We need a machine that thins silicon wafers from the back: a backside wafer grinder that takes taped wafers out of one set of cassettes and puts them, ground and rinsed, into another. The customers are small chip and sensor makers still on 150 mm wafers, who now grind by hand loading and break too many. Plan on 20 machines a year. I want to build one for about 150,000 euros, parts and labour.

It should do at least 50 wafers an hour at 100 micrometres of stock and run for more than an hour between loadings. The operator must be able to correct the thickness in steps of a micrometre. Wafers are SEMI M1, 150 x 0.675 mm with the 57.5 mm flat. Their cassettes have 25 slots at 4.76 mm, the first 14.53 mm above the base; they are 143 mm long and cut out at both ends. Floor space is 3.4 by 1.25 m with everything shut, and the floor takes 2.2 tonnes. The mains is 480 V three-phase, at some sites 440 or 460, and we may draw 10 kW. There is air at 6 bar, deionised water at 3 bar, chilled water and a 100 mm mist extraction duct. Everything near the grinding gets wet with that water and silicon slurry. Nobody may get at a wheel that is still turning.

We're a small machine-tool builder. At this number there's no money for moulds or press tools, and two fitters build each machine, so don't design something that needs a crowd around it.

## Design

**1. What 50 wafers an hour asks for**

That is 72 s a wafer. With a single chuck, loading, grinding, measuring, rinsing and unloading would share those 72 s. With three chucks on a turning table they run side by side, and each wafer has 216 s on the table. So I take a rotary table.

**2. One wheel, and where the wafers wait**

A second spindle for fine grinding is tempting. But a column, slide, head and spindle weigh an estimated 480 kg, which would take the machine from about 1.95 t to 2.4 t, over the floor's limit. Another 5.5 kW motor would also break the 10 kW limit. One spindle does the work.

The wheel is a large cup with a diamond rim of 458 mm outside. Its axis stands 295 mm from the table's, so the rim passes 66 mm from the table's axis. The wafers begin 90 mm out, so they are swept whole. The table stops every 120 degrees: one chuck is at the loading place, one inside the cup, one under the gauge. The wafer in the cup clears the rim by 14 mm, so none dwells under the diamond. At 2560 rpm the rim runs at 61 m/s.

**3. Modules in a row**

The grinder is 950 mm deep. With the 600 mm wide cabinet behind it, the depth would be 1550 mm against 1250 allowed. So cabinet, transformer, grinder and handler stand in line.

**4. Getting a micrometre to the wafer**

- The iron slide runs on two size 30 rails on an iron column, bolted and dowelled to the iron bed that also carries the table. The loop from wheel to wafer is short.
- A ball screw of 5 mm lead behind a 50:1 worm moves 0.1 mm per motor turn, so 1 micrometre is 3.6 degrees at the motor.
- Four hollow screws set the head's tilt on the slide.
- A two-probe gauge compares wafer and chuck with the table at rest, so wheel wear can be corrected.
- The stroke is 80 mm. Limit switches end it, and pins of 27 mm diameter stand behind them: 16 kN at 20 mm over a section modulus of 1930 mm³ gives 166 MPa.

**5. Holding wafers in the wet**

Porous alumina plates sit in hardened stainless chucks. A sprung acetal ring under the table feeds them vacuum as they turn. Each chuck draws through a 1 mm throttle, so a bare chuck doesn't rob the others. At an estimated 74 kPa, 14,500 mm² and a friction of 0.3, the grip is 320 N against 88 N of drag. The ring presses with an estimated 870 N: 870 x 0.2 x 0.165 m = 29 N m of the gearbox's 55.

**6. Cassettes without a robot**

A wafer robot would pick from any slot, but it costs too much for this price. The cassettes are cut out at both ends, so a narrow belt track can reach in. A lift lowers the stack one slot at a time, and two 3 mm round belts draw the lowest wafer out. Two pins stop it. One swinging arm with a suction pad serves both tracks and the table.

Two cassettes last only 60 minutes at 50 wafers an hour. Three give 75 wafers. The top wafer stands 2 x 188 + 14.53 + 24 x 4.76 = 505 mm above the lowest cassette's base, which starts 12 mm below the belts. So the lift needs 493 mm of travel; it gets 505.

The loading end must stay open, so the lift must be weak. A 0.6 N m motor on a 20 mm lead gives 0.6 x 2π / 0.02 x 0.9 = 170 N at stall. A 5 mm lead would give four times that. On the way down, the stack's weight comes on top. That can crush a hand, so the loading end needs a guard: on the operator's side a light curtain that stops both lifts, clear of the raised cassettes, and on the other sides, where the covers now swing, fixed walls too high to reach over. The curtain's stopping distance and the guard's cost are to be worked out; so is whether 170 N still raises the cage with three full cassettes.

**7. A wheel that runs on**

The steel wheel flange alone (33 kg, 0.91 kg m²) stores 33 kJ at speed. An interlock that merely cuts the power would let a hand in too early. So the four window panes and both handler covers have guard locks, which a standstill monitor releases. The inverter brakes the wheel into a resistor.

**8. Keeping water where it belongs**

A partition separates the column from the wet room. The wet room's floor is a stainless tray 120 mm deep, with a collar rising inside the table's skirt. A level switch sits 36 mm below the collar's top. Deionised water attacks zinc, so the regulator for the rinse water has an acetal body.

**9. Mains**

The drives are 400 V types. A 12 kVA autotransformer with taps for 440, 460 and 480 V suits every site.

**Making, at 20 a year**

- Bed, column, slide, head, pedestal: grey iron cast on foam patterns, so there is no pattern to keep; stress-relieved, then machined.
- Spindle housing, shaft, wheel flange, table, chucks: stainless 420, turned, hardened, ground on their seats.
- Skins, panels, trays: laser-cut and folded sheet, 1.5 to 3 mm, powder-coated or passivated.
- Hood and handler frames: mostly 50 x 20 x 2 mm tube, sawn and welded. Like lengths share one drilling pattern.
- Deck, lift shelf, platforms and their brackets: aluminium, milled or laser-cut.
- Suction pad, wafer stops, centring blocks, cassette guides: acetal, turned or milled.
- Panes: routed polycarbonate. Covers: smoked polycarbonate, bent hot over a form.
- Bought: motors, gearboxes, ball screws, rails, bearings, pump, valves, locks, switchgear, gauge and diamond rim.

**Assembly**

1. Set the bed on its mounts; fit pedestal, table drive, tray, vacuum ring, table and chucks.
2. Fit pump, separator and water manifold inside the bed.
3. Bolt on and dowel the column; add rails, hood frame, partition, slide and feed drive.
4. Build the spindle into the head on the bench, with guard and wheel; hang the head on the slide.
5. Add brush and gauge, then skins, windows and roof.
6. Bolt on the handler frame; fit lifts, tracks, arm, doors and covers.
7. Place the transformer and the cabinet, which is built and wired aside. The cables of the grinder's main motors, encoders and gauge plug in at the bed; signal and handler cables go to terminal boxes.

Spindle, lifts, arm and switchgear are bench jobs, which suits two fitters.

**Check against the brief**

The model that follows doesn't yet have the changes called for in section 6 and below, and all of them hold up its release.

- 50 wafers an hour: to be tested. The table needs only 0.28 rpm on average and can do 30.
- Over an hour between loadings: met, with 75 wafers; 75 minutes even at 60 an hour.
- Micrometre steps: the drive resolves them; on the wafer, to be tested. The gauge reads the tape too, so its thickness has to be set off.
- Breakage: to be tested.
- Water and slurry: whether wipers, collar and seal air keep rails and bearings dry is to be tested.
- Floor space: met as modelled, 3.08 x 1.13 m shut, over stop button, hose and handle. The light curtain, the walls and the transformer's housing may add no more than 0.32 x 0.12 m.
- 2.2 t: estimated 1.95 t dry, which leaves 0.25 t for water and the changes; to be weighed.
- 10 kW: not shown. The ratings make 5.5 + 0.4 + 0.75 + 0.75 + 0.5 = 7.9 kW; whether motors, drives and transformer lose less than the other 2.1 kW is to be worked out, and the draw measured.
- House services: all have ports; whether the extraction draws 220 m³/h is to be asked of the buyer.
- Wafers, cassettes and mains: met, with suction plates of 68 mm radius inside the flat at 69 mm. A cassette with a closed end or a crossbar there will not pass the track. The belts end at the cassette's middle, so whether they draw every wafer out is to be tested.
- No access to a turning wheel: met at panes, covers and the handler's doors. The doors cut the power but don't lock, so the way from them to the wheel has to be longer than an arm, 850 mm by ISO 13857. Steel plates 299 mm long, two to a side, close the top of the doorways above the deck. With a single one of 190 mm, a gap 60 mm high would begin 1392 - 920 = 472 mm from the wheel. The way that is left, round the deck's far end, is 1780 - 920 = 860 mm long. The open loading end is wide enough to lean into, so there a fixed screen with slots for the wafers has to stand between lifts and arm.
- No moulds or press tools: met but for the window tracks. Their aluminium profile needs an extrusion die if no stock one fits; then they have to be milled from bar, without the closed hollow.
- 150,000 euros: not costed; parts and fitters' hours have to be priced before release. The single spindle, belts instead of a robot, foam patterns and bought drives serve it.

Weak spots, still open:

- The lower stop pin allows 4 mm of rim wear, so with a new wheel it doesn't protect the chucks; the limit switch has to. The pin needs an eccentric nose that raises the stop by up to 4 mm when it is turned from behind, and a larger hole to pass it.
- The top cassettes stand at 1.5 m; the buyer has to be asked whether that will do.
- The carried wafer passes the cover hinges' backing plates with 5 mm to spare; how far a cover gives when leant on is to be worked out.
- Friction hinges alone hold the covers open. Worn ones could let a half-open cover fall outward on someone, so each cover needs a damped stay. Its force and fixings are to be worked out together with the walls of section 6.
- The transformer stands uncased, with its terminals in finger-safe wells. Those don't keep out water from the rinse hose, so it needs a splash-proof, ventilated housing. Its shape under the conduits is to be worked out; how warm it gets in there is to be tested.

design.py (build123d, millimetres) builds the pieces and their assembly, and ends with product, the parts list, where each made piece names the folder of its shop programs. Its other words: bodies: what moves as one, the first standing still; joins: how the copies of a body hold; joints: a tree, each at 0 in the pose drawn; stops: copies that meet at the end of a range; couples: gears, screws, belts and cables; followers: pushed along until they touch; springs: their two ends; order: each copy with the way it comes from, and how far; show: about six seconds of the product at work; yearly: how many are made in a year; spec: the ratings, loads, sizes and flows of such a product; drives: what moves each axis; tools: tool points with their payload; harnesses: wires and cables with their ends, holds and runs, cut to length; tolerances: datums, sizes and fits that matter, by piece. Part 1 of 13:

FILE: design.py
"""Cassette-to-cassette wafer back grinder: grinder, wafer handler, control cabinet and mains transformer."""
import functools
import itertools
import math

from build123d import *


# ================================================================ main sizes
# x runs along the machine from the grinder's left face, y backward from its front face, z up from the floor.
LENGTH, DEPTH = 1150, 950  # grinder
SKIRT_Z, SILL_Z, ROOF_Z = 50, 1150, 2070
BED_Z = 1000  # machined pads of the bed
HANDLER_END, HANDLER_W, COVER_Z = 2150, 640, 1550
CABINET_AT, CABINET_W, CABINET_D, CABINET_H = (-885, 120, 70), 600, 900, 1830
SPINDLE_X, SPINDLE_Y, WHEEL_D = 685, 620, 470
TABLE_X, TABLE_Y, TABLE_D = 870, 390, 500
CHUCKS, CHUCK_R = 3, 165  # while one is loaded, the next stands inside the cup wheel and the third under the gauge: no wafer dwells under the rim
WAFER_Z = 1140  # tops of the chucks and belts
WAFER_D, WAFER_T, WAFER_FLAT = 150, 0.675, 57.5  # SEMI M1
MIDDLE_Y, TRACK_OFF = HANDLER_W / 2, 157
SKIN, THIN = 2, 1.5  # sheet
TUBE_W, TUBE_H, TUBE_WALL, TUBE_R = 50, 20, 2, 3  # frame tube

FEED_TRAVEL, FEED_DOWN, WEAR = 80, 17, 4  # a new wheel reaches the chucks, to grind them in place; the lower dog is set higher in its slots as the rim wears
FEED_UP = FEED_TRAVEL - FEED_DOWN
GUARD_TRAVEL, BRUSH_TRAVEL, ARM_TRAVEL, LIFT_TRAVEL, DRAWER_TRAVEL = 160, 25, 30, 505, 200
BRUSH_CLEAR = BRUSH_TRAVEL - 3  # the last 3 of the stroke bend the bristles
LEAD, LIFT_LEAD = 5, 20  # ball screws. The lifts run in the open: with this lead their motors of 0.6 N m stall at 170 N
FEED_RATIO, TABLE_RATIO = 50, 100  # worm gearboxes

RIGHT, LEFT, BACK, FRONT, UP, DOWN = (1, 0, 0), (-1, 0, 0), (0, 1, 0), (0, -1, 0), (0, 0, 1), (0, 0, -1)
BOTH = (-1, 1)
ADD, CUT = Mode.ADD, Mode.SUBTRACT


def place(at, way=UP, x=None):
    """A place whose own z points along way."""
    return Location(Plane(origin=at, z_dir=way, x_dir=x or (None if all(way) else BACK if abs(way[0]) == 1 else UP if way[0] else RIGHT)))


def point(frame, x=0, y=0, z=0):
    return tuple(round(v, 4) for v in (frame * Pos(x, y, z)).position)


def heading(frame, way=UP):
    return tuple(round(b - a, 6) for a, b in zip(frame.position, (frame * Pos(*way)).position))


def polar(radius, angle, z=0):
    return radius * math.cos(math.radians(angle)), radius * math.sin(math.radians(angle)), z


def circle(d, count, z, start=0):
    return [polar(d / 2, start + 360 * k / count, z) for k in range(count)]


def grid(xs, ys, zs):
    xs, ys, zs = ([v] if isinstance(v, (int, float)) else v for v in (xs, ys, zs))
    return [(x, y, z) for x in xs for y in ys for z in zs]


# Each module's pieces are drawn about the module's own axis or corner.
HERE = Location()
SPINDLE = Pos(SPINDLE_X, SPINDLE_Y, 0)
COLUMN = Pos(0, SPINDLE_Y, 0)
TABLE = Pos(TABLE_X, TABLE_Y, 0)
TRACKS = [Pos(0, MIDDLE_Y + s * TRACK_OFF, 0) for s in BOTH]  # input in front, output behind
CABINET = Pos(*CABINET_AT)

# ================================================================ screws
PITCH = {3: 0.5, 4: 0.7, 5: 0.8, 6: 1, 8: 1.25, 10: 1.5, 12: 1.75, 16: 2, 20: 2.5}
CLEAR = {3: 3.4, 4: 4.5, 5: 5.5, 6: 6.6, 8: 9, 10: 11, 12: 13.5, 16: 17.5}
CAP_HEAD = {3: 5.5, 4: 7, 5: 8.5, 6: 10, 8: 13, 10: 16, 12: 18, 16: 24}
COUNTERBORE = {3: 6.5, 4: 8, 5: 10, 6: 11, 8: 14, 10: 18, 12: 20, 16: 26}
BUTTON_HEAD = {3: 5.7, 4: 7.6, 5: 9.5, 6: 10.5, 8: 14}
HEX_KEY = {3: 2.5, 4: 3, 5: 4, 6: 5, 8: 6, 10: 8, 12: 10, 16: 14}
SMALL_KEY = {3: 2, 4: 2.5, 5: 3, 6: 4, 8: 5}
STANDARD = {"Cap screw": "ISO4762", "Button screw": "ISO7380", "Countersunk screw": "ISO10642", "Set screw": "ISO4026", "Stud": "ROD"}
CAP, BUTTON, SUNK, GRUB, STUD = STANDARD
G18, G14, G12 = 9.73, 13.16, 20.96  # ISO 228 G1/8, G1/4, G1/2
PIPE_PITCH, PIPE_CORE = {G18: 0.907, G14: 1.337, G12: 1.814}, {G18: 8.8, G14: 11.8, G12: 19.25}
PORT_DEPTH = {G18: 9, G14: 13, G12: 16}


class Screws:
    """A pattern of like screws. Their heads bear at the places and they point along way, through grip of clamped
    pieces, in counterbores sink deep. The pattern stands once in each of frames; body: what moves with it."""

    patterns = []

    def __init__(self, kind, d, length, grip, way, places, frames=HERE, sink=0, body=None):
        self.kind, self.d, self.length, self.grip, self.sink = kind, d, length, grip, sink
        self.piece = f"{kind} M{d}x{length}"
        frames = frames if isinstance(frames, list) else [frames]
        self.seats = [[frame * place(p, tuple(-v for v in way)) for p in places] for frame in frames]
        first = len(Screws.seats_of(self.piece)) + 1
        self.names = [[f"{self.piece}-{first + k * len(places) + i}" for i in range(len(places))] for k in range(len(frames))]
        self.bodies = body if isinstance(body, list) else [body] * len(frames)
        Screws.patterns.append(self)

    @staticmethod
    def seats_of(piece):
        return [seat for p in Screws.patterns if p.piece == piece for row in p.seats for seat in row]

    def section(self):
        """The hole as (diameter, z): counterbore, clearance, thread to two pitches past the tip, and the tap drill."""
        d, pitch, clear = self.d, PITCH[self.d], CLEAR[self.d]
        if self.kind == GRUB:
            return [(0, self.sink + 1), (d, self.sink + 1), (d, -self.length - 1.5), (0, -self.length - 1.5)]
        mouth = [(0, 0), (clear, 0)]
        if self.kind == SUNK:
            mouth = [(0, 0), (2.24 * d, 0), (clear, (clear - 2.24 * d) / 2)]
        if self.sink:
            mouth = [(0, self.sink), (COUNTERBORE[d], self.sink), (COUNTERBORE[d], 0), (clear, 0)]
        end = -self.length - 2 * pitch
        mouth = [*mouth, (clear, -self.grip)] if self.grip else [(0, 0)]
        return [*mouth, (d, -self.grip), (d, end), (d - pitch, end), (d - pitch, end - 2 * pitch), (0, end - 2 * pitch)]

    def within(self, at, box):
        """The seats, in a piece's own coordinates, whose holes touch its box; at: where its copies stand."""
        found = {}
        for frame in at if isinstance(at, list) else [at]:
            for seat in (frame.inverse() * s for row in self.seats for s in row):
                ends = list(zip(point(seat, z=self.sink), point(seat, z=-self.length)))
                if all(min(e) < hi - 0.01 and max(e) > lo + 0.01 for e, lo, hi in zip(ends, box.min, box.max)):
                    found[tuple(round(v, 2) for e in ends for v in e)] = seat
        return list(found.values())


# ================================================================ sizes: door furniture
HANDLE_SPAN, HANDLE_RISE = 96, 30
HANDLE_FEET = grid((-HANDLE_SPAN / 2, HANDLE_SPAN / 2), 0, 0)
LOCK_GRIP, LOCK_CAM = 20, 50

# ================================================================ sizes: bed and skins
BED_IN, BED_WALL, BED_LOW, BED_TOP, BED_UNDER = 20, 18, 135, 994, 966
LEG, MOUNT_H, LEG_FLOOR = 180, 46, 76
MOUNTS = grid((100, LENGTH - 100), (100, DEPTH - 100), MOUNT_H)
CROSS_WALL_X = 505
NOTCH_X, NOTCH_Z = 188, 130  # fork-lift opening
OPENING = (565, 995, 290, 910)  # behind the hatch: x, x, z, z
HATCH = (550, 1010, 270, 920)
HATCH_X = (HATCH[0] + HATCH[1]) / 2
HATCH_PINS = grid((HATCH[0] + 12, HATCH[1] - 12), SKIN, HATCH[2] + 10)
HATCH_LOCK = place((HATCH_X, -SKIN, 868), FRONT, UP)
HATCH_HANDLES = [place((HATCH_X + 145 * s, -SKIN, 836), FRONT) for s in BOTH]
SKIN_BOSS_X, SKIN_BOSS_Z, LOW_BOSS_Z = (100, LENGTH - 100), 938, 240
GLAND_PLATE = (180, 720, 455, 925)  # y, y, z, z
CONDUITS, GLAND_PITCH = 9, 43.5
MACHINE_GLANDS = [(-4, 222, 863 - k * GLAND_PITCH) for k in range(CONDUITS)]
GUN_PORT, GUN_HOOK = (215, 0, 940), (305, 0, 935)
GUN_ELBOW = place(GUN_PORT, FRONT) * Rot(0, 0, -45)
HOSE_LOOP = [(330, -30, 668), (235, -48, 668), (192, -66, 810), *grid((262, 372), -25, GUN_HOOK[2] + 21.5)]
GUN = place((400, -30, 760), (0.1, 0, -1), BACK)
GUN_CLIPS = [GUN_ELBOW * place((43, 0, 20), RIGHT), GUN * Pos(0, 0, -8)]  # behind the barbs of the hose tails
SHELF_X, SHELF_T, SHELF_Z = (572, 988), 3, OPENING[2] + 3  # pump shelf
SERVICE_Y = 170  # plate that carries separator and terminal box
PUMP = place((895, 190, SHELF_Z))
SEPARATOR = place((690, SERVICE_Y, 700), FRONT)
PUMP_PORTS = [PUMP * Pos(x, 35, 165) for x in (-35, 35)]  # suction, exhaust
SEAL_WATER_PORT = PUMP * place((-70, 40, 80), LEFT)
SEPARATOR_PORTS = [SEPARATOR * place((x, 0, 0), DOWN) for x in (-20, 20)]  # from the chucks, to the pump
DRAIN_AT, DRAIN_D, DRAIN_L, STUB_IN = (1030, 800), 42.4, 120, 50
BED_EYES = grid((200, LENGTH - 200), (80, DEPTH - 80), BED_TOP)  # M20 for eye bolts
RISER_Y, RISER_HOLES = (250, 892), grid(85, (250, 853), BED_Z)  # cables and hoses rise to the hood here
DROP_HOLES = grid(356, (72, 235, DEPTH - 72), BED_Z)  # and here, behind the partition
CROSS_HOLES = grid(CROSS_WALL_X, (85, DEPTH - 85), 900)
TRAY = (412, 1126, 56, DEPTH - 56, 120)  # x, x, y, y, depth
DRIP_X, DRIP_REACH = (424, 1116), TRAY[2] + 10  # the skins' top flanges shed the spray into the tray
TRAY_FLOOR = BED_Z + THIN
LEVEL_SWITCH = place((TRAY[0], 160, BED_Z + 45), LEFT)  # it shuts the water off 36 under the collar's top
GAUGE_POST, BRUSH_POST, POST_THREAD = (470, 247), (1065, 175), 30
TRAY_PADS = [(470, 840), (1085, 700)]
POST_SEAL = (31, 39, 2)  # the posts clamp the tray, and bonded seals under them shut their two holes in its floor
POST_Z = TRAY_FLOOR + POST_SEAL[2]
POST_SPIGOT, POST_HOLE, POST_NUT = 48, POST_THREAD + 0.2, (POST_THREAD, 45, 7)  # the gauge post turns in a plain hole until its fingers are aimed; a nut under the bed then draws it down
FRONT_FACE, REAR_FACE = place((0, 0, 0), FRONT), place((LENGTH, DEPTH, 0), BACK, LEFT)
INTERLOCK, INTERLOCK_HOLES = (88, 13, 25), (-39, 39)  # coded switches and their actuators
HATCH_SWITCH = Pos(690, 27, SHELF_Z)
HATCH_ACTUATOR = Pos(HATCH_SWITCH.position.X, INTERLOCK[1] / 2, SHELF_Z + 2)
CABLE_WINDOW = (210, 690, 490, 890)  # y, y, z, z
PLUG_X, PLUG_Y, PLUG_T, PLUG_MOUTH = 200, (320, 652), 4, 22  # the cabinet's cables are unplugged here for shipping
PLUGS = {line: place((PLUG_X, PLUG_Y[0] + 40 + 42 * k, 560), RIGHT) for k, line in enumerate(("gauge", "feed encoder", "feed", "spindle", "table encoder", "table", "pump"))}

HANDLE_SEATS = [(x, y, -SKIN) for x, y, _ in HANDLE_FEET]
HATCH_HANDLE_SCREWS = Screws(BUTTON, 5, 10, SKIN, UP, HANDLE_SEATS, HATCH_HANDLES, body="hatch")
SKIN_SCREWS = Screws(BUTTON, 8, 20, SKIN, BACK, grid(SKIN_BOSS_X, 0, SKIN_BOSS_Z))
REAR_SKIN_SCREWS = Screws(BUTTON, 8, 20, SKIN, FRONT, grid(SKIN_BOSS_X, DEPTH, SKIN_BOSS_Z))
GLAND_PLATE_SCREWS = Screws(CAP, 6, 20, 4 + SKIN, RIGHT, grid(-4, (GLAND_PLATE[0] + 10, GLAND_PLATE[1] - 10), (GLAND_PLATE[2] + 10, GLAND_PLATE[3] - 10)))
GLAND_EDGE_SCREWS = Screws(BUTTON, 5, 10, 4, RIGHT, grid(-4, (GLAND_PLATE[0] + 140, GLAND_PLATE[1] - 140), (GLAND_PLATE[2] + 10, GLAND_PLATE[3] - 10)))
RIGHT_SKIN_SCREWS = Screws(CAP, 6, 20, SKIN, LEFT, grid(LENGTH, (680, 890), (LOW_BOSS_Z, SKIN_BOSS_Z)))
SHELF_SCREWS = [Screws(CAP, 6, 20, SHELF_T, way, grid((SHELF_X[0] + 60, SHELF_X[1] - 60), y, SHELF_Z - 26)) for y, way in ((BED_IN - 7, BACK), (DEPTH - BED_IN + 7, FRONT))]
SERVICE_SCREWS = Screws(CAP, 6, 20, SHELF_T, DOWN, grid((610, 770), SERVICE_Y - 22, SHELF_Z + SHELF_T))
PUMP_SCREWS = Screws(CAP, 6, 20, 10, DOWN, grid((-66, 66), (190, 290), 10), PUMP)
SEPARATOR_SCREWS = Screws(CAP, 6, 20, SHELF_T, UP, grid((-47, 47), 0, -SHELF_T), SEPARATOR)
PLUG_PLATE_SCREWS = Screws(CAP, 6, 20, PLUG_T, RIGHT, grid(BED_IN - 4 - PLUG_T, (PLUG_Y[0] + 40, PLUG_Y[1] - 40), CABLE_WINDOW[2] - 22))

# ================================================================ sizes: service manifold, low in the rear wall
# From its rear face: deionised water 3 bar, the pump's exhaust, air 6 bar, and the chiller's flow and return.
INLET_Y, INLET_X, INLET_TOP = DEPTH - SKIN - 1, (590, 970), 420
MANIFOLD = Pos(735, INLET_Y - SHELF_T, 330)
MANIFOLD_HALF, MANIFOLD_L, MANIFOLD_H, GALLERY_Z, OUTLET_Z, VALVE_THREAD = 110, 150, 74, 18, 40, 26
WATER_X, VACUUM_X, EXHAUST_X, AIR_X, FLOW_X, RETURN_X = -85, -45, -5, 32, 60, 88
RELEASE_Y, COOLANT_Y, SEAL_WATER_Y, NOZZLE_X = -30, -70, -110, -26
INLETS = [(d, MANIFOLD * place((x, 0, GALLERY_Z), BACK)) for d, xs in ((G12, (WATER_X, EXHAUST_X)), (G14, (AIR_X, FLOW_X, RETURN_X))) for x in xs]
MAIN_PORTS = [MANIFOLD * place((x, -MANIFOLD_L, GALLERY_Z), FRONT) for x in (VACUUM_X, EXHAUST_X)]
CARTRIDGES = [MANIFOLD * Pos(x, y, MANIFOLD_H) for x, y in ((WATER_X, RELEASE_Y), (WATER_X, COOLANT_Y), (WATER_X, SEAL_WATER_Y), (VACUUM_X, RELEASE_Y))]
OUTLETS = {
    "gun": MANIFOLD * place((-MANIFOLD_HALF, -50, GALLERY_Z), LEFT),
    "nozzle": MANIFOLD * Pos(NOZZLE_X, COOLANT_Y, MANIFOLD_H),  # ahead of the flow switch, which so watches the wheel's water alone
    **{line: MANIFOLD * Pos(x, y, MANIFOLD_H) for line, x, y in (("flush water", WATER_X, -136), ("handler vacuum", VACUUM_X, -90))},
    **{line: MANIFOLD * place((x, -MANIFOLD_L, GALLERY_Z), FRONT) for line, x in (("handler water", WATER_X), ("handler air", AIR_X), ("jacket flow", FLOW_X), ("jacket return", RETURN_X))},
}
# The wafer switch has a restrictor like the chuck's throttle on the pump's side, so it reads 19 kPa at a bare chuck and the full vacuum under a seated wafer; the table waits for 55.
FLOW_SWITCH, SEAL_WATER_OUTLET, WAFER_SWITCH = (MANIFOLD * place((-MANIFOLD_HALF, y, OUTLET_Z), LEFT, UP) for y in (COOLANT_Y, SEAL_WATER_Y, RELEASE_Y))
SECTOR_BRANCH = MANIFOLD * Pos(VACUUM_X, -56, MANIFOLD_H)
FLUSH_VALVE = place((900, SERVICE_Y + SHELF_T, 690), BACK)  # the brush's port has vacuum while it rests, and water while a bare chuck is scrubbed
FLUSH_PORTS = {"vacuum": FLUSH_VALVE * Pos(12, 0, 34), "water": FLUSH_VALVE * Pos(-12, 0, 34), "out": FLUSH_VALVE * place((0, -20, 22), FRONT)}
SEAL_ORIFICE = 2  # it gives the pump 3 l/min
BRUSH_VALVE, VALVE_TOP = MANIFOLD * Pos(AIR_X, -50, MANIFOLD_H), 40
VACUUM_SWITCH, AIR_FILTER = (MANIFOLD * Pos(x, -118, MANIFOLD_H) for x in (VACUUM_X, AIR_X))
INLINE_L, WAFER_SWITCH_L = 45, 28
COOLANT_OUTLET, AIR_BRANCH = (at * Pos(0, 0, INLINE_L) for at in (FLOW_SWITCH, AIR_FILTER))
LOADING_OUTLET = WAFER_SWITCH * Pos(0, 0, WAFER_SWITCH_L) * Rot(0, 0, 50)
DRAIN_STUB = place((915, INLET_Y - SHELF_T, 360), FRONT)
DRAIN_ENDS = [place((*DRAIN_AT, TRAY_FLOOR - DRAIN_L), DOWN), DRAIN_STUB * Pos(0, 0, STUB_IN)]

INLET_PANEL_SCREWS = Screws(CAP, 6, 20, SHELF_T, DOWN, grid((INLET_X[0] + 14, INLET_X[1] - 14), INLET_Y - 45, SHELF_Z + SHELF_T))
MANIFOLD_SCREWS = Screws(CAP, 6, 20, SHELF_T, FRONT, grid((-65, 15, 95), SHELF_T, MANIFOLD_H - 10), MANIFOLD)
FLUSH_VALVE_SCREWS = Screws(BUTTON, 5, 10, 7.5, DOWN, [(15 * s, 27 * s, 7.5) for s in BOTH], FLUSH_VALVE)

# ================================================================ sizes: hood
WALL_X = 420  # partition between the column room and the wet room
FOOT_T = 8
POST_X, POST_Y = (SKIN + TUBE_H / 2, LENGTH - SKIN - TUBE_H / 2), (SKIN + TUBE_W / 2, DEPTH - SKIN - TUBE_W / 2)
INNER_X, INNER_Y = (SKIN + TUBE_H, LENGTH - SKIN - TUBE_H), (SKIN + TUBE_W, DEPTH - SKIN - TUBE_W)  # between the posts
CEILING = ROOF_Z - SKIN
WINDOW_TOP = CEILING - TUBE_H
SEAM_Z = 1815  # between the two panels on the left
HOOD_FEET = [place((x, y, BED_Z + FOOT_T / 2), UP if (x < LENGTH / 2) == (y < DEPTH / 2) else DOWN, RIGHT if x < LENGTH / 2 else LEFT) for x in POST_X for y in POST_Y]
HOOD_POSTS = [place(p, UP, BACK) for p in grid(POST_X, POST_Y, BED_Z + FOOT_T)]
MID_POSTS = [place((WALL_X - TUBE_W / 2, y, SILL_Z - SKIN), UP, x) for y, x in ((INNER_Y[0] - TUBE_H / 2, RIGHT), (INNER_Y[1] + TUBE_H / 2, LEFT))]
SILL_RAILS, TOP_RAILS = ([place((INNER_X[0], POST_Y[0], z), RIGHT, BACK), place((INNER_X[1], POST_Y[1], z), LEFT, FRONT)] for z in (SILL_Z - SKIN - TUBE_H / 2, CEILING - TUBE_H / 2))
TOP_TIES = [place(p, BACK, UP) for p in grid(POST_X, INNER_Y[0], CEILING - TUBE_W / 2)]
SILL_TIES = [place(p, BACK, DOWN) for p in grid(POST_X, INNER_Y[0], SILL_Z - SKIN - TUBE_W / 2)]
TOP_TIES += [place((POST_X[0], INNER_Y[0], SEAM_Z), BACK, UP)]  # behind the panels' seam
SIDES = [HERE, Pos(0, DEPTH, SILL_Z + WINDOW_TOP) * Rot(180, 0, 0)]  # the rear window is the front one turned over
TRACK_W, TRACK_H, TRACK_WALL, TRACK_SIDE, GROOVE, GROOVE_W, GROOVE_OFF = 23, 35, 3, 6, 14, 6.8, 5  # window track
TRACK_Y = SKIN + TRACK_W / 2
WINDOW_TRACKS = [side * at for side in SIDES for at in (place((INNER_X[0], TRACK_Y, SILL_Z), RIGHT, BACK), place((INNER_X[0], TRACK_Y, WINDOW_TOP), RIGHT, FRONT))]
WINDOW_JAMBS = [side * at for side in SIDES for at in (place((INNER_X[0], TRACK_Y, WINDOW_TOP - TRACK_H), DOWN, BACK), place((INNER_X[1], TRACK_Y, SILL_Z + TRACK_H), UP, BACK))]
TRACK_L, JAMB_L = INNER_X[1] - INNER_X[0], WINDOW_TOP - SILL_Z - 2 * TRACK_H
GROOVE_FLOOR = TRACK_H - GROOVE
PANE_T, HEAD_ROOM, PANE_GROWTH, PILE_L = 6, 5, 3, 380  # a pile strip fills the head room and keeps each pane down; it gives 1.5 for the welded frame, and 1.5 for 30 K
PANE_Z = (SILL_Z + GROOVE_FLOOR + 0.2, WINDOW_TOP - GROOVE_FLOOR - HEAD_ROOM)
PANES = [HERE, Pos(0, DEPTH, sum(PANE_Z)) * Rot(180, 0, 0)]
OUTER_PANE, INNER_PANE = (299, 735), (717, INNER_X[1] - GROOVE_FLOOR)
OUTER_Y, INNER_PANE_Y = TRACK_Y - GROOVE_OFF - PANE_T / 2, TRACK_Y + GROOVE_OFF - PANE_T / 2
PILE_STRIPS = [Pos(*point(side, sum(xs) / 2, y + PANE_T / 2)[:2], PANE_Z[1]) for side in PANES for xs, y in ((OUTER_PANE, OUTER_Y), (INNER_PANE, INNER_PANE_Y))]
OUTER_TRAVEL, INNER_TRAVEL = (x - INNER_X[0] - GROOVE_FLOOR for x in (OUTER_PANE[0], INNER_PANE[0]))
PANE_HANDLES = [side * place((700, OUTER_Y, 1770), FRONT, UP) for side in PANES]
POCKET_X = 432  # the panes slide behind a cover that ends here
GRIP_W, GRIP_H = 104, 68  # recessed pulls
SIDE_GRIPS = [place((0, DEPTH / 2 + 360 * k, 1205), LEFT) for k in (-1, 0, 1)]
INNER_PANEL_Y, INNER_PANEL_TOP = INNER_Y[0] - TUBE_H - SKIN, 1825
INNER_GRIP = place((208, INNER_PANEL_Y, 1215), FRONT)
END_T, END_X = 5, INNER_X[1] - 5  # aluminium frame of the end wall
SLOT = (295, 625, 1380)  # the way in for the transfer arm and its hose: y, y, top
END_BAR_Z = (1525, COVER_Z)
# Skirts on the sill rails, and the foot of the end pane, catch what the wheel throws and shed it into the tray
SKIRT_X, SKIRT_TOP, SKIRT_BEND, SKIRT_LIP = (WALL_X + SKIN + 1, END_X - 0.5), SILL_Z - SKIN - 0.5, SILL_Z - 21, 20
SKIRTS = [Pos(sum(SKIRT_X) / 2, y, 0) * Rot(0, 0, a) for y, a in zip(INNER_Y, (0, 180))]
LAMP = place((780, 100, CEILING), DOWN)
DUCT_X = (67, 606)
ROOF_DUCT = place((DUCT_X[0], POST_Y[0], ROOF_Z + TUBE_H / 2), RIGHT, BACK)
ROOF_X = (130, LENGTH / 2, LENGTH - 130)
RISERS = [Pos(INNER_X[0], y, SILL_Z - 30) for y in RISER_Y]
EXHAUST, EXHAUST_D, EXHAUST_L, EXHAUST_FLANGE = Pos(1000, 800, ROOF_Z), 100, 45, (140, THIN)  # to the house's mist extraction: 220 m3/h draw 0.8 m/s in through the arm's slot
# The wheel stores 37 kJ, so each pane has a guard lock. A spring shoots its bolt once it reads its own striker, and the standstill monitor releases it
GUARD_LOCK, LOCK_FLANGE, BOLT_Z, BOLT_D, BOLT_STROKE, LOCK_GAP = (44, 93, 50), (74, 5, 22), 1985, 10, 15, 14.5
STRIKER, STRIKER_SEAT = (26, 32, 6), 3.5  # it is bonded into a pocket of the pane
BOLT_PLAY = (2, PANE_GROWTH + 1)  # to each side in its striker: along the track, and up and down
OUTER_BOLT, INNER_BOLT = (327, OUTER_Y + PANE_T), (1040, INNER_PANE_Y + PANE_T)  # on the panes' inner faces
GUARD_LOCKS = [place((x, face - way[1] * (y + LOCK_GAP), BOLT_Z), way, across) for face, way, across in ((0, FRONT, RIGHT), (DEPTH, BACK, LEFT)) for x, y in (OUTER_BOLT, INNER_BOLT)]

HOOD_FOOT_SCREWS = Screws(CAP, 10, 35, FOOT_T, DOWN, grid((55, LENGTH - 55), (38, DEPTH - 38), BED_Z + FOOT_T))
TRACK_HOLES = [(x, y) for x in (180, 785, 1058) for y in (TRACK_Y - GROOVE_OFF, DEPTH - TRACK_Y + GROOVE_OFF)]  # beside the shut panes
TRACK_SCREWS = [Screws(BUTTON, 4, 10, TRACK_WALL + skin, way, [(*p, z) for p in TRACK_HOLES], sink=TRACK_H - TRACK_WALL) for skin, way, z in ((SKIN, DOWN, SILL_Z + TRACK_WALL), (0, UP, WINDOW_TOP - TRACK_WALL))]
JAMB_SCREWS = Screws(BUTTON, 4, 10, TRACK_WALL, FRONT, grid(-GROOVE_OFF, TRACK_WALL, (120, JAMB_L - 120)), WINDOW_JAMBS, sink=TRACK_H - TRACK_WALL)
POCKET_SCREWS = Screws(BUTTON, 5, 10, SKIN, BACK, grid((32, 218, 404), 0, (SILL_Z + 11, WINDOW_TOP - 11)), SIDES)
PANE_SEAT = 4  # the handles' screws bear on nylon washers, sunk in the panes
PANE_HANDLE_SCREWS = Screws(BUTTON, 5, 12, PANE_SEAT + 1, UP, [(x, y, -PANE_SEAT - 1) for x, y, _ in HANDLE_FEET], PANE_HANDLES, body=["front outer pane", "rear outer pane"])
LOCK_HOLES = grid((-30, 30), WINDOW_TOP - BOLT_Z - LOCK_FLANGE[1], -7)
GUARD_LOCK_SCREWS = Screws(BUTTON, 5, 10, LOCK_FLANGE[1], BACK, LOCK_HOLES, GUARD_LOCKS)
EXHAUST_SCREWS = Screws(BUTTON, 5, 10, EXHAUST_FLANGE[1], DOWN, circle(122, 3, EXHAUST_FLANGE[1], 90), EXHAUST)
SIDE_PANEL_SCREWS = Screws(BUTTON, 5, 10, SKIN, RIGHT, grid(0, (40, DEPTH - 40), (SILL_Z + 20, SEAM_Z - 25)))
TOP_PANEL_SCREWS = Screws(BUTTON, 5, 10, SKIN, RIGHT, grid(0, (130, 290, DEPTH - 290, DEPTH - 130), SEAM_Z + 13) + grid(0, (155, DEPTH / 2, DEPTH - 155), CEILING - TUBE_W / 2))
INNER_PANEL_SCREWS = Screws(BUTTON, 5, 10, SKIN, BACK, grid(WALL_X - TUBE_W / 2, INNER_PANEL_Y, (1200, 1500, 1790)))
PARTITION_SCREWS = [Screws(BUTTON, 5, 10, SKIN, way, grid(WALL_X - TUBE_W / 2, y, (1250, 1600, 1950))) for y, way in ((INNER_Y[0] + SKIN, FRONT), (INNER_Y[1] - SKIN, BACK))]
END_FRAME_SCREWS = Screws(BUTTON, 5, 12, END_T, RIGHT, grid(END_X, (40, DEPTH - 40), (1200, 2000)))
END_PANE_SCREWS = Screws(BUTTON, 5, 10, PANE_T, RIGHT, grid(END_X - PANE_T, (70, DEPTH - 70), (1200, 1600, 2000)))
ROOF_SCREWS = Screws(BUTTON, 5, 10, SKIN, DOWN, grid(ROOF_X, POST_Y[1], ROOF_Z) + [(ROOF_X[2], POST_Y[0], ROOF_Z)] + grid(POST_X, DEPTH / 2, ROOF_Z))
DUCT_SCREWS = Screws(BUTTON, 5, 10, TUBE_WALL + SKIN, DOWN, grid(ROOF_X[:2], POST_Y[0], ROOF_Z + TUBE_WALL), sink=TUBE_H - TUBE_WALL)
LAMP_SCREWS = Screws(BUTTON, 5, 12, SKIN, UP, grid((-120, 120), 0, -SKIN), LAMP)
HOOK_SCREW = Screws(CAP, 8, 25, SKIN, FRONT, [(GUN_HOOK[0], SKIN, GUN_HOOK[2])])

# ================================================================ sizes: column and feed (y from the spindle's plane)
COLUMN_X, COLUMN_HALF, COLUMN_TOP, COLUMN_WALL = (90, 368), 150, 1850, 20
COLUMN_FOOT = (60, 400, 195, 35)  # x, x, half width, thickness
RAIL_OFF, RAIL_Z, RAIL_L, RAIL_W, RAIL_PITCH = 105, 1225, 600, 28, 80
SLIDE_X, SLIDE_HALF, SLIDE_Z, SLIDE_EDGE = (410, 525), 155, (1243, 1840), 2
FEED_RAILS = [place((COLUMN_X[1], s * RAIL_OFF, RAIL_Z), RIGHT, UP) for s in BOTH]
FEED_CARRIAGES = [place(p, RIGHT, UP) for p in grid(COLUMN_X[1], (-RAIL_OFF, RAIL_OFF), (1320, 1700))]
SCREW_X, LUG_Z = 355, (1600, 1645)
FEED_PLATE_Z, ANGLE_T = COLUMN_TOP + 35, 6
CHANNEL_X, OVERRUN = SCREW_X - 50, 2  # floor of the screw's channel; the upper end stop stands so far beyond the travel
STOP_D, STOP_THREAD, STOP_GRIP, STOP_NOSE = 27, 30, 33, 25  # pins that the slide's lug meets: 16 kN at 20 from the wall bend them with 166 MPa
END_STOPS = [place(p, RIGHT) for p in grid(CHANNEL_X - STOP_GRIP, 0, (LUG_Z[0] - FEED_DOWN - WEAR - STOP_D / 2, LUG_Z[1] + FEED_UP + OVERRUN + STOP_D / 2))]
FEED_SCREW = COLUMN * place((SCREW_X, 0, FEED_PLATE_Z - 32), DOWN)  # at the screw's shoulder
FEED_NUT = COLUMN * place((SCREW_X, 0, LUG_Z[0]), UP, BACK)
# Worm gearboxes: centre distance, axis over the feet, height, length, width, hub, bore, side spigot, axis to the motor's flange
GEARBOX_40, GEARBOX_50 = (40, 50, 121.5, 100, 71, 78, 18, 60, 70), (50, 60, 144, 120, 85, 92, 25, 70, 80)
# Servo motors: flange, bolt circle, spigot, flange thickness, shaft, shaft length, body length
SERVO_60, SERVO_80 = (60, 70, 50, 7.5, 14, 30, 136), (80, 90, 70, 8, 19, 35, 112)
FEED_GEAR_Z = 1970
FEED_GEAR = COLUMN * Pos(SCREW_X, 0, FEED_GEAR_Z)
FEED_MOTOR = FEED_GEAR * place((-GEARBOX_40[8], -GEARBOX_40[0], 0), RIGHT, UP)
FEED_KEY = FEED_GEAR * Pos(5.5, 0, 0)
SLIDE_WINDOW_Z, SLIDE_GAP, FEED_COVER_Z, WIPER = 1200, 2, 1805, 4  # the slide stands in a window of the partition
COVER_HALF, COVER_X = SLIDE_HALF + WIPER + SKIN, SLIDE_X[1] + WIPER + SKIN
COVER_PORTS = [COLUMN * place((COVER_X, -40 + 30 * k, 2030), RIGHT) for k in range(5)]
GREASE_NIPPLE, GREASE_PORT = COLUMN * place((COVER_X, 17, 1920), RIGHT), COLUMN * place((SCREW_X, -34, FEED_PLATE_Z + 11), FRONT)
WAY_SEALS = [COLUMN * Pos(WALL_X + SKIN / 2, s * SLIDE_HALF, SLIDE_WINDOW_Z) * Rot(0, 0, 90 - 90 * s) for s in BOTH]
SWITCH_Y, SWITCH_Z, SWITCH_REACH = SLIDE_HALF + 28, (1618, 1730), 55
SWITCH_TRAVEL, SWITCH_PRESS = 6, 1.1  # a switch opens after 1 of its travel, so the lower one with the rim 0.1 above the chucks
UPPER_SWITCH = COLUMN * place((WALL_X + SKIN, -SWITCH_Y, SWITCH_Z[1]), RIGHT, FRONT)
LOWER_SWITCH = COLUMN * place((WALL_X + SKIN, SWITCH_Y, SWITCH_Z[0]), RIGHT, BACK)
DOG_H, DOG_SLOTS, DOG_SLOT = 30, (8, 30), 7
DOGS = [COLUMN * place((470, -SLIDE_HALF, SWITCH_Z[1] - SWITCH_REACH + SWITCH_PRESS - FEED_UP - DOG_H / 2), FRONT), COLUMN * place((470, SLIDE_HALF, SWITCH_Z[0] + SWITCH_REACH - SWITCH_PRESS + FEED_DOWN + DOG_H / 2), BACK)]
GUARD_SWITCH = COLUMN * place((SLIDE_X[1], 135, 1580), RIGHT, FRONT)
PLUNGERS = [at * place((0, 0, 20), BACK) for at in (UPPER_SWITCH, LOWER_SWITCH, GUARD_SWITCH)]
DOWEL = (10, 40)
COLUMN_PINS = [COLUMN * Pos(x, y, BED_Z - 15) for x, y in ((160, -173), (300, 173))]  # reamed through foot and bed together, once the column is aligned

COLUMN_SCREWS = Screws(CAP, 16, 60, COLUMN_FOOT[3], DOWN, grid((95, 230, 365), (-173, 173), BED_Z + COLUMN_FOOT[3]), COLUMN)
FEED_RAIL_SCREWS = Screws(CAP, 8, 35, 14, DOWN, grid(range(20, RAIL_L, RAIL_PITCH), 0, 14), [COLUMN * at for at in FEED_RAILS], sink=12)
FEED_CARRIAGE_SCREWS = Screws(CAP, 8, 25, 11, UP, grid((-26, 26), (-36, 36), 31), [COLUMN * at for at in FEED_CARRIAGES], body="slide")
FEED_NUT_SCREWS = Screws(CAP, 6, 20, 10, UP, circle(51, 4, -10, 45), FEED_NUT, body="slide")
FEED_PLATE_SCREWS, ANGLE_SCREWS = (Screws(CAP, 10, 60, 35 + t, DOWN, grid((260, 345), y, FEED_PLATE_Z + t), COLUMN) for y, t in ((-95, 0), (95, ANGLE_T)))
FEED_SUPPORT_SCREWS = Screws(CAP, 6, 35, 22, UP, circle(70, 4, -54, 45), FEED_SCREW)
FEED_GEAR_SCREWS = Screws(CAP, 6, 20, ANGLE_T, FRONT, grid((-35, 35), GEARBOX_40[1] + ANGLE_T, (-30, 30)), FEED_GEAR)
FEED_MOTOR_SCREWS = Screws(CAP, 5, 20, SERVO_60[3], UP, circle(SERVO_60[1], 4, -SERVO_60[3], 45), FEED_MOTOR)
FEED_COVER_SCREWS = Screws(BUTTON, 4, 6, SKIN, LEFT, grid(WALL_X + 2 * SKIN, (-COVER_HALF - 15, COVER_HALF + 15), (1840, 2030)), COLUMN)
APRON_SCREWS = Screws(BUTTON, 5, 12, SKIN, UP, grid(450, (-120, 120), SLIDE_Z[0] - SKIN), COLUMN, body="slide")
LIMIT_SCREWS = Screws(CAP, 5, 50, 40, DOWN, grid((-15, 15), 0, 40), [UPPER_SWITCH, LOWER_SWITCH])
GUARD_SWITCH_SCREWS = Screws(CAP, 5, 50, 40, DOWN, grid((-15, 15), 0, 40), GUARD_SWITCH, body="slide")
DOG_SCREWS = Screws(CAP, 6, 20, 10, DOWN, grid(DOG_SLOTS, 0, 10), DOGS, body="slide")

# ================================================================ sizes: head, spindle, wheel and guard (about the spindle's axis)
HEAD_HALF, HEAD_FLAT, HEAD_Z = 112, 40, (1248, 1618)
HEAD_BACK = SLIDE_X[1] + 1 - SPINDLE_X  # the tilt bushes hold it 1 off the slide
TILT_X, TILT_Y, TILT_Z, TILT_POCKET = HEAD_BACK + 29, 86, (1312, 1542), (68, 84)
TILT_BUSHES = [SPINDLE * place(p, RIGHT) for p in grid(HEAD_BACK - 1, (-TILT_Y, TILT_Y), TILT_Z)]
TILT_L, TILT_THREAD, TILT_NUT = 53, 38, (24, 38, 7)  # a slotted nut locks each bush in the head
HEAD_PIN = COLUMN * place((SLIDE_X[1] - 24, 0, HEAD_Z[1] - 15), RIGHT)  # the head hangs on it while its nuts are slack
QUILL_D, NECK_D, NECK_Z = 160, 205, 1226
QUILL_SEATS, ROTOR_SEAT = (110, 120), 31.98  # lengths of the head's two seats; the rotor slides on, and off to change the bearings
LOWER_BEARING, LOWER_Z = (70, 110, 20), 1232  # 7014
UPPER_BEARING, UPPER_Z = (60, 95, 18), 1560  # 7012
LOWER_BEARINGS, UPPER_BEARINGS = ([SPINDLE * Pos(0, 0, z + k * size[2]) for k in range(2)] for size, z in ((LOWER_BEARING, LOWER_Z), (UPPER_BEARING, UPPER_Z)))
RATING_PLATE = SPINDLE * Rot(0, 0, 135) * place((0, -(HEAD_HALF + HEAD_FLAT) / math.sqrt(2), 1288), FRONT)
NOSE_D, NOSE_Z, SHAFT_TOP, TAIL_D = 96, 1207, 1898, 25  # the tail comes out through the motor's lid
CAP_NIP = 0.04  # the gap under the bearing cap's flange
FACE_SEAL, RING_SEAT = 24, 1.5  # O-rings of 2 under the spindle's nose and the chucks; the depth of their seats
MOTOR_D, MOTOR_Z, LID_TOP = 210, (1628, 1845), 1888
STATOR_D, STATOR_Z, ROTOR_Z, JACKET_FLOOR = 180, (1712, 1832), (1725, 1820), 1693
ROTOR_KEY, SHAFT_KEY, ROTOR_THREAD = Pos(12, 0, sum(ROTOR_Z) / 2), (8, 7, 63), 30
STATOR_SEAT, STATOR_PEG = STATOR_D + 0.04, Pos(-85.5, 0, STATOR_Z[1])  # the stator slides in; the lid keeps it down, and by its peg from turning
FLANGE_Z, WHEEL_Z, SEGMENT_H, SEGMENTS, WHEEL_PILOT = (1190, 1213), 1162, 5, 24, 400
SPIGOT_D, SPIGOT_PLAY, PRELOAD_L, PRELOAD_FREE = 110, 0.12, 42, 82  # the motor's pilots; the spring under the upper bearings
WALL_R, PURGE_R, AIR_SLOT = 97, 66, (6, 3)  # passages in the jacket's wall and in the housing's, and the slots that join them
JACKET_WAYS = [(-60, STATOR_Z[0] + 21), (0, MOTOR_Z[0]), (60, STATOR_Z[1] - 36)]  # water in, seal air, water out: angle and lower end
LID_PORTS = [SPINDLE * place(polar(*p, LID_TOP)) for p in [(WALL_R, a) for a, _ in JACKET_WAYS] + [(70, 20)]]  # the last keeps dry air in the motor
DRIVE_PIN = (8, 24, 14)  # diameter, length, pressed in so far
SEAL_SEAT, SLEEVE_SEALS = 1.15, (STATOR_Z[0] + 10, STATOR_Z[1] - 10)
NOSE_PIN = SPINDLE * place(polar(31, 30, NOSE_Z + DRIVE_PIN[2]), DOWN)
MOTOR_GLANDS = [SPINDLE * Pos(polar(56, -35, LID_TOP)), place((WALL_X + SKIN, 410, 2010), RIGHT)]
UNION, UNION_EAR, UNION_PIN_SEAT = SPINDLE * Pos(0, 0, SHAFT_TOP), -33, 14
UNION_PIN = SPINDLE * Pos(UNION_EAR, 0, LID_TOP - UNION_PIN_SEAT)
UNION_PORT = UNION * place((0, 26, 40), BACK)
GUARD_HALF, GUARD_FLAT, GUARD_Z = 260, 130, (1328, 1453)
GUARD_LINE = [(-GUARD_HALF + 2, -GUARD_HALF), (GUARD_FLAT, -GUARD_HALF), (GUARD_HALF, -GUARD_FLAT), (GUARD_HALF, GUARD_FLAT), (GUARD_FLAT, GUARD_HALF), (-GUARD_HALF + 2, GUARD_HALF)]
ROD_Y, ROD_D, SLEEVE, SLEEVE_Z = 135, 20, 40, (1400, 1565)
GUARD_SIDES = [SPINDLE * Rot(0, 0, a) * Pos(0, ROD_Y, 0) for a in (180, 0)]
CLAMP_Z = SLEEVE_Z[1] - 14
FLAP_Z, FLAP_T, LONG_FLAP, SHORT_FLAP = 1376, 3, 250, 176
LONG_FLAPS = [SPINDLE * place((0, -GUARD_HALF, FLAP_Z), FRONT), SPINDLE * place((GUARD_HALF, 0, FLAP_Z), RIGHT)]
CORNER_FLAP = SPINDLE * Rot(0, 0, 45) * place((0, -(GUARD_HALF + GUARD_FLAT) / math.sqrt(2), FLAP_Z), FRONT)
TOMMY_SCREWS = [side * place((0, ROD_D / 2 - 0.05, CLAMP_Z), BACK) for side in GUARD_SIDES]
# The guard's top lands on the collar of a rod, and pulls its switch in the last 3 of its way down.
PULL_ROD_AT, PULL_ROD_D, PULL_ROD_L, GUARD_PULL, TRIP_COLLAR = (SLIDE_X[1] + 20 - SPINDLE_X, 135), 4, 272, 3, (16, 30)
PULL_COLLAR = SPINDLE * Pos(*PULL_ROD_AT, GUARD_Z[1] - SKIN - GUARD_TRAVEL + GUARD_PULL - TRIP_COLLAR[1])

TILT_STUDS = Screws(STUD, 12, 90, TILT_L + 14, DOWN, [(0, 0, TILT_L + 14)], TILT_BUSHES, body="slide")
LIFTING_PLUGS = [Screws(GRUB, 12, 16, 0, (0, -s, 0), [(-85, s * HEAD_HALF, HEAD_Z[1] - 20)], SPINDLE, body="slide") for s in BOTH]  # they blank the threads for eye bolts
QUILL_SCREWS = Screws(CAP, 8, 35, 13, UP, circle(183, 8, NECK_Z + 9, 22.5), SPINDLE, sink=9, body="slide")
BEARING_CAP_SCREWS = Screws(CAP, 5, 20, 4.5, UP, circle(135, 6, NECK_Z - 4.5, 30), SPINDLE, sink=5.5, body="slide")
JACKET_SCREWS = Screws(CAP, 8, 90, JACKET_FLOOR - HEAD_Z[1] - 0.5, DOWN, circle(130, 6, JACKET_FLOOR, 30), SPINDLE, body="slide")
LID_SCREWS = Screws(CAP, 6, 50, 36, DOWN, circle(195, 6, MOTOR_Z[1] + 36, 30), SPINDLE, sink=7, body="slide")
STATOR_SCREW = Screws(GRUB, 4, 8, 0, DOWN, [point(STATOR_PEG, z=3.5)], SPINDLE, body="slide")
TRIP_COLLAR_SCREW = Screws(GRUB, 4, 8, 0, FRONT, [(0, PULL_ROD_D / 2 + 8, TRIP_COLLAR[1] / 2)], PULL_COLLAR, body="guard switch")
FLANGE_SCREWS = Screws(CAP, 10, 35, NOSE_Z - FLANGE_Z[0] + 3, UP, circle(62, 6, FLANGE_Z[0] - 3), SPINDLE, body="spindle")
WHEEL_SCREWS = Screws(CAP, 8, 25, 10, UP, circle(422, 8, FLANGE_Z[0] - 10), SPINDLE, body="spindle")
ROD_SCREWS = Screws(CAP, 6, 50, 38, FRONT, grid(0, 15, (SLEEVE_Z[1] + 14, SLEEVE_Z[1] + 36)), GUARD_SIDES, body="slide")
LONG_FLAP_SCREWS = Screws(BUTTON, 4, 10, FLAP_T + SKIN, DOWN, grid((-105, 0, 105), 0, FLAP_T + SKIN), LONG_FLAPS, body="guard")
CORNER_FLAP_SCREWS = Screws(BUTTON, 4, 10, FLAP_T + SKIN, DOWN, grid((-68, 68), 0, FLAP_T + SKIN), CORNER_FLAP, body="guard")

# ================================================================ sizes: table, chuck brush and gauge
TABLE_Z, TABLE_PILOT = (1090, 1120), 60
TABLE_BEARING, TABLE_BEARING_Z, INNER_RING_BOLTS = (115, 240, 28), 1045, 139
PEDESTAL_D, PEDESTAL_Z, PEDESTAL_NECK, COLLAR_D = 420, BED_Z + 20, 130, 440
TABLE_GEAR_Z = 835
TABLE_GEAR = TABLE * Pos(0, 0, TABLE_GEAR_Z)
TABLE_MOTOR = TABLE_GEAR * place((-GEARBOX_50[8], -GEARBOX_50[0], 0), RIGHT, UP)
TABLE_KEY = TABLE_GEAR * Pos(8.5, 0, 0)
NECK_FOOT = TABLE_GEAR_Z + GEARBOX_50[4] / 2
CHUCK_D, POROUS_D, POROUS_T = 158, 136, 6
CHUCK_GROOVES, CHUCK_GROOVE = (40, 70, 100), (4, 2)  # their circles; width and depth
CHUCK_EARS, EAR_W, EAR_H = 176, 18, 8  # each chuck is screwed down from above by three ears on this circle
# Each chuck draws through a drilled throttle. A bare chuck so leaks 0.12 l/s, and two of them leave 74 kPa on the last wafer:
# 320 N of grip against 88 N of drag
THROTTLE_D, CHUCK_PORT = 1, 8
CHUCK_PLACES = [TABLE * Rot(0, 0, 360 * k / CHUCKS) * Pos(CHUCK_R, 0, TABLE_Z[1]) for k in range(CHUCKS)]  # the first is at the loading place
CHUCK_H = WAFER_Z - TABLE_Z[1]
RING_Z, RING_SPRING_FREE = 1062, 55  # underside of the distributor ring
RING_PINS = circle(2 * CHUCK_R, 3, PEDESTAL_Z, 30)
BRUSH_ANGLE, GAUGE_ANGLE = -60, -120
RING_PORTS = (0, 120, BRUSH_ANGLE)  # loading place, grinding sector, brush
RING_FITTINGS = [TABLE * place(polar(CHUCK_R, a, RING_Z), DOWN) for a in RING_PORTS]
SECTOR, SECTOR_GROOVE = (5, 355), (4, 8)  # the angles that stay under vacuum; width and depth

# Only a narrow land bears on the table: 90 kPa and the springs press it with 870 N, which at a friction of 0.2 takes 29 of the gearbox's 55 N m
RING_LAND, DETOUR = (10, 3), 9.5  # width and height; the groove goes round the brush's port at this radius
DETOUR_ANGLE = math.degrees((DETOUR + 0.5) / CHUCK_R)
SECTOR_ARCS = [(SECTOR[0], 360 + BRUSH_ANGLE - DETOUR_ANGLE), (360 + BRUSH_ANGLE + DETOUR_ANGLE, SECTOR[1])]
GUTTER = (364, 374, 10)  # a rim on the pedestal catches what the ring weeps, and a hose leads it off
LEAK_OFF = TABLE * place(polar(150, 90, BED_Z), DOWN)
PEDESTAL_PILOT, HOME_Z, SENSOR_NOSE = 140, 935, 42
HOME_SENSOR = TABLE * place((PEDESTAL_NECK / 2 - 2, 0, HOME_Z), RIGHT)
TABLE_PIN = TABLE * Pos(45, 0, TABLE_Z[0] - DRIVE_PIN[2])
BRUSH = TABLE * Pos(*polar(CHUCK_R, BRUSH_ANGLE))
GAUGE = TABLE * Pos(*polar(CHUCK_R, GAUGE_ANGLE))
BRUSH_BOX = (915, 1090, 150, 290, 1222, 1475)
BRUSH_PLATE_Z = BRUSH_BOX[4] + 12
BRUSH_REACH = 70  # from the brush's axis to its cylinder
BRUSH_CYLINDER = BRUSH * Pos(BRUSH_REACH, 0, BRUSH_PLATE_Z)
BRUSH_PORTS = [BRUSH_CYLINDER * place((0, -23.5, z), FRONT) for z in (20, 53)]
YOKE_Z = BRUSH_PLATE_Z + 76 + BRUSH_TRAVEL
BRUSH_MOTOR = BRUSH * place((0, 0, YOKE_Z + 6), DOWN)
GAUGE_ARM_Z, GAUGE_POST_TOP = 1170, 1290
FINGERS = {"chuck finger": (73, -8), "wafer finger": (100, 8)}  # their tips, from the gauge's head
FINGER_L = 70
FINGER_LIFT, FINGER_TRAVEL = 3, 6  # they are lifted so far above the chucks while the table turns, and can sink as far below them
NOZZLE = Pos(*GAUGE_POST, GAUGE_POST_TOP) * Rot(0, 0, 10)
SPOUT = [(0, 14), (120, 14), (190, -40), (230, -95)]  # its jet meets the wafers' middle between wheel and gauge, and rinses them for fingers and brush
NOZZLE_INLET = place((GAUGE_POST[0] - 20, GAUGE_POST[1], GAUGE_POST_TOP + 14), LEFT)
GROMMETS = [place((WALL_X + SKIN, GAUGE_POST[1] - y, NOZZLE_INLET.position.Z - z), LEFT) for y, z in ((0, 0), (50, 60))]  # the nozzle's hose, the gauge's cable
GROMMETS += [place((WALL_X + SKIN, y, z), LEFT) for y, z in ((110, 1980), (360, 1900), (860, 1986), (860, 1470))]  # the lamp's and the switches' cables

PEDESTAL_SCREWS = Screws(CAP, 10, 35, 20, DOWN, circle(394, 6, PEDESTAL_Z, 15), TABLE)
TABLE_GEAR_SCREWS = Screws(CAP, 8, 25, 14, DOWN, circle(85, 4, NECK_FOOT + 14, 45), TABLE)
TABLE_MOTOR_SCREWS = Screws(CAP, 6, 20, SERVO_80[3], UP, circle(SERVO_80[1], 4, -SERVO_80[3], 45), TABLE_MOTOR)
OUTER_RING_SCREWS = Screws(CAP, 8, 35, 19.4, DOWN, circle(217, 8, TABLE_BEARING_Z + 19.4), TABLE, sink=8.6)
INNER_RING_SCREWS = Screws(CAP, 8, 35, 17, DOWN, circle(INNER_RING_BOLTS, 8, TABLE_Z[0]), TABLE, body="table")
TABLE_SCREWS = Screws(CAP, 8, 35, 20, DOWN, circle(90, 6, TABLE_Z[1] - 10, 30), TABLE, sink=10, body="table")
CHUCK_SCREWS = Screws(CAP, 6, 20, EAR_H, DOWN, circle(CHUCK_EARS, 3, EAR_H, 60), CHUCK_PLACES, body="table")
TABLE_PLUG = Screws(GRUB, 12, 16, 0, DOWN, [(0, 0, TABLE_Z[1])], TABLE, body="table")  # it blanks the thread for an eye bolt
BRUSH_CYLINDER_SCREWS = Screws(CAP, 6, 35, 12, UP, [(16.25 * s, 16.25 * s, -12) for s in BOTH], BRUSH_CYLINDER)
YOKE_SCREW = Screws(CAP, 8, 25, 6, DOWN, [(BRUSH_REACH, 0, YOKE_Z + 6)], BRUSH, body="brush lift")
GEAR_MOTOR_HOLES = [(x, y - 7, 6) for x, y, _ in circle(31, 6, 0) if y < 1][:3]
BRUSH_MOTOR_SCREWS = Screws(SUNK, 3, 10, 6, DOWN, GEAR_MOTOR_HOLES, BRUSH_MOTOR, body="brush lift")
BRUSH_SET_SCREW = Screws(GRUB, 4, 8, 0, FRONT, [(0, 10.5, 15)], BRUSH_MOTOR, body="brush")
BRUSH_BOX_SCREWS = [Screws(BUTTON, 4, 10, THIN, way, grid(x, (BRUSH_BOX[2] + 55, BRUSH_BOX[3] - 20), BRUSH_BOX[4] + 6)) for x, way in ((BRUSH_BOX[0], RIGHT), (BRUSH_BOX[1], LEFT))]
GAUGE_ARM_SCREW = Screws(GRUB, 8, 10, 0, BACK, [(GAUGE_POST[0], GAUGE_POST[1] - 20, GAUGE_ARM_Z)])
GAUGE_HEAD = Pos(GAUGE.position.X - 150, GAUGE_POST[1], GAUGE_ARM_Z)
GAUGE_HEAD_SCREW = Screws(GRUB, 8, 10, 0, BACK, [(-15, -20, 0)], GAUGE_HEAD)

# ================================================================ sizes: handler frame, doors and covers
BAY_X = (LENGTH + TUBE_W, HANDLER_END - TUBE_W)  # door opening
BAY_Z = (SKIRT_Z + TUBE_W, SILL_Z - TUBE_W)
BAY_MIDDLE = sum(BAY_X) / 2


def faces_y(y):
    """A distance from the handler's front face, and the same from its rear face."""
    return y, HANDLER_W - y


HANDLER_POSTS = [place(p) for p in grid((LENGTH + TUBE_W / 2, HANDLER_END - TUBE_W / 2), faces_y(TUBE_H / 2), SKIRT_Z)]
HANDLER_LOW_RAILS, HANDLER_TOP_RAILS = ([place((BAY_X[0], TUBE_H / 2, z), RIGHT, top), place((BAY_X[1], HANDLER_W - TUBE_H / 2, z), LEFT, top)] for z, top in ((SKIRT_Z + TUBE_W / 2, DOWN), (SILL_Z - TUBE_W / 2, UP)))
TIE_L, END_TIE_Z, DOCK_Z = HANDLER_W - 2 * TUBE_H, (SKIRT_Z + TUBE_W / 2, 1080), (LOW_BOSS_Z, SKIN_BOSS_Z)
END_TIES = [place(p, BACK, UP) for p in grid(HANDLER_END - TUBE_H / 2, TUBE_H, END_TIE_Z)]
DOCK_TIES = [place(p, BACK, UP) for p in grid(LENGTH + TUBE_H / 2, TUBE_H, [z + 12 for z in DOCK_Z])]  # their holes lie low: at the far end the panel covers them
MULLION_X, DECK_Z, DECK_X = 1527, (1030, 1040), (1172, 1780)
MULLIONS = [place((MULLION_X, y, SKIRT_Z + 10), UP, x) for y, x in zip(faces_y(1.5 * TUBE_H), (RIGHT, LEFT))]
LONG_BEARER = place((BAY_X[0] - TUBE_H / 2, TUBE_H, DECK_Z[0] - TUBE_W / 2), BACK, UP)
SHORT_BEARER = place((MULLION_X, 2 * TUBE_H, DECK_Z[0] - TUBE_W / 2), BACK, UP)
LIFT_SHELF_Z, LEDGE_X = (458, 470), (MULLION_X + TUBE_W / 2, HANDLER_END - TUBE_H)
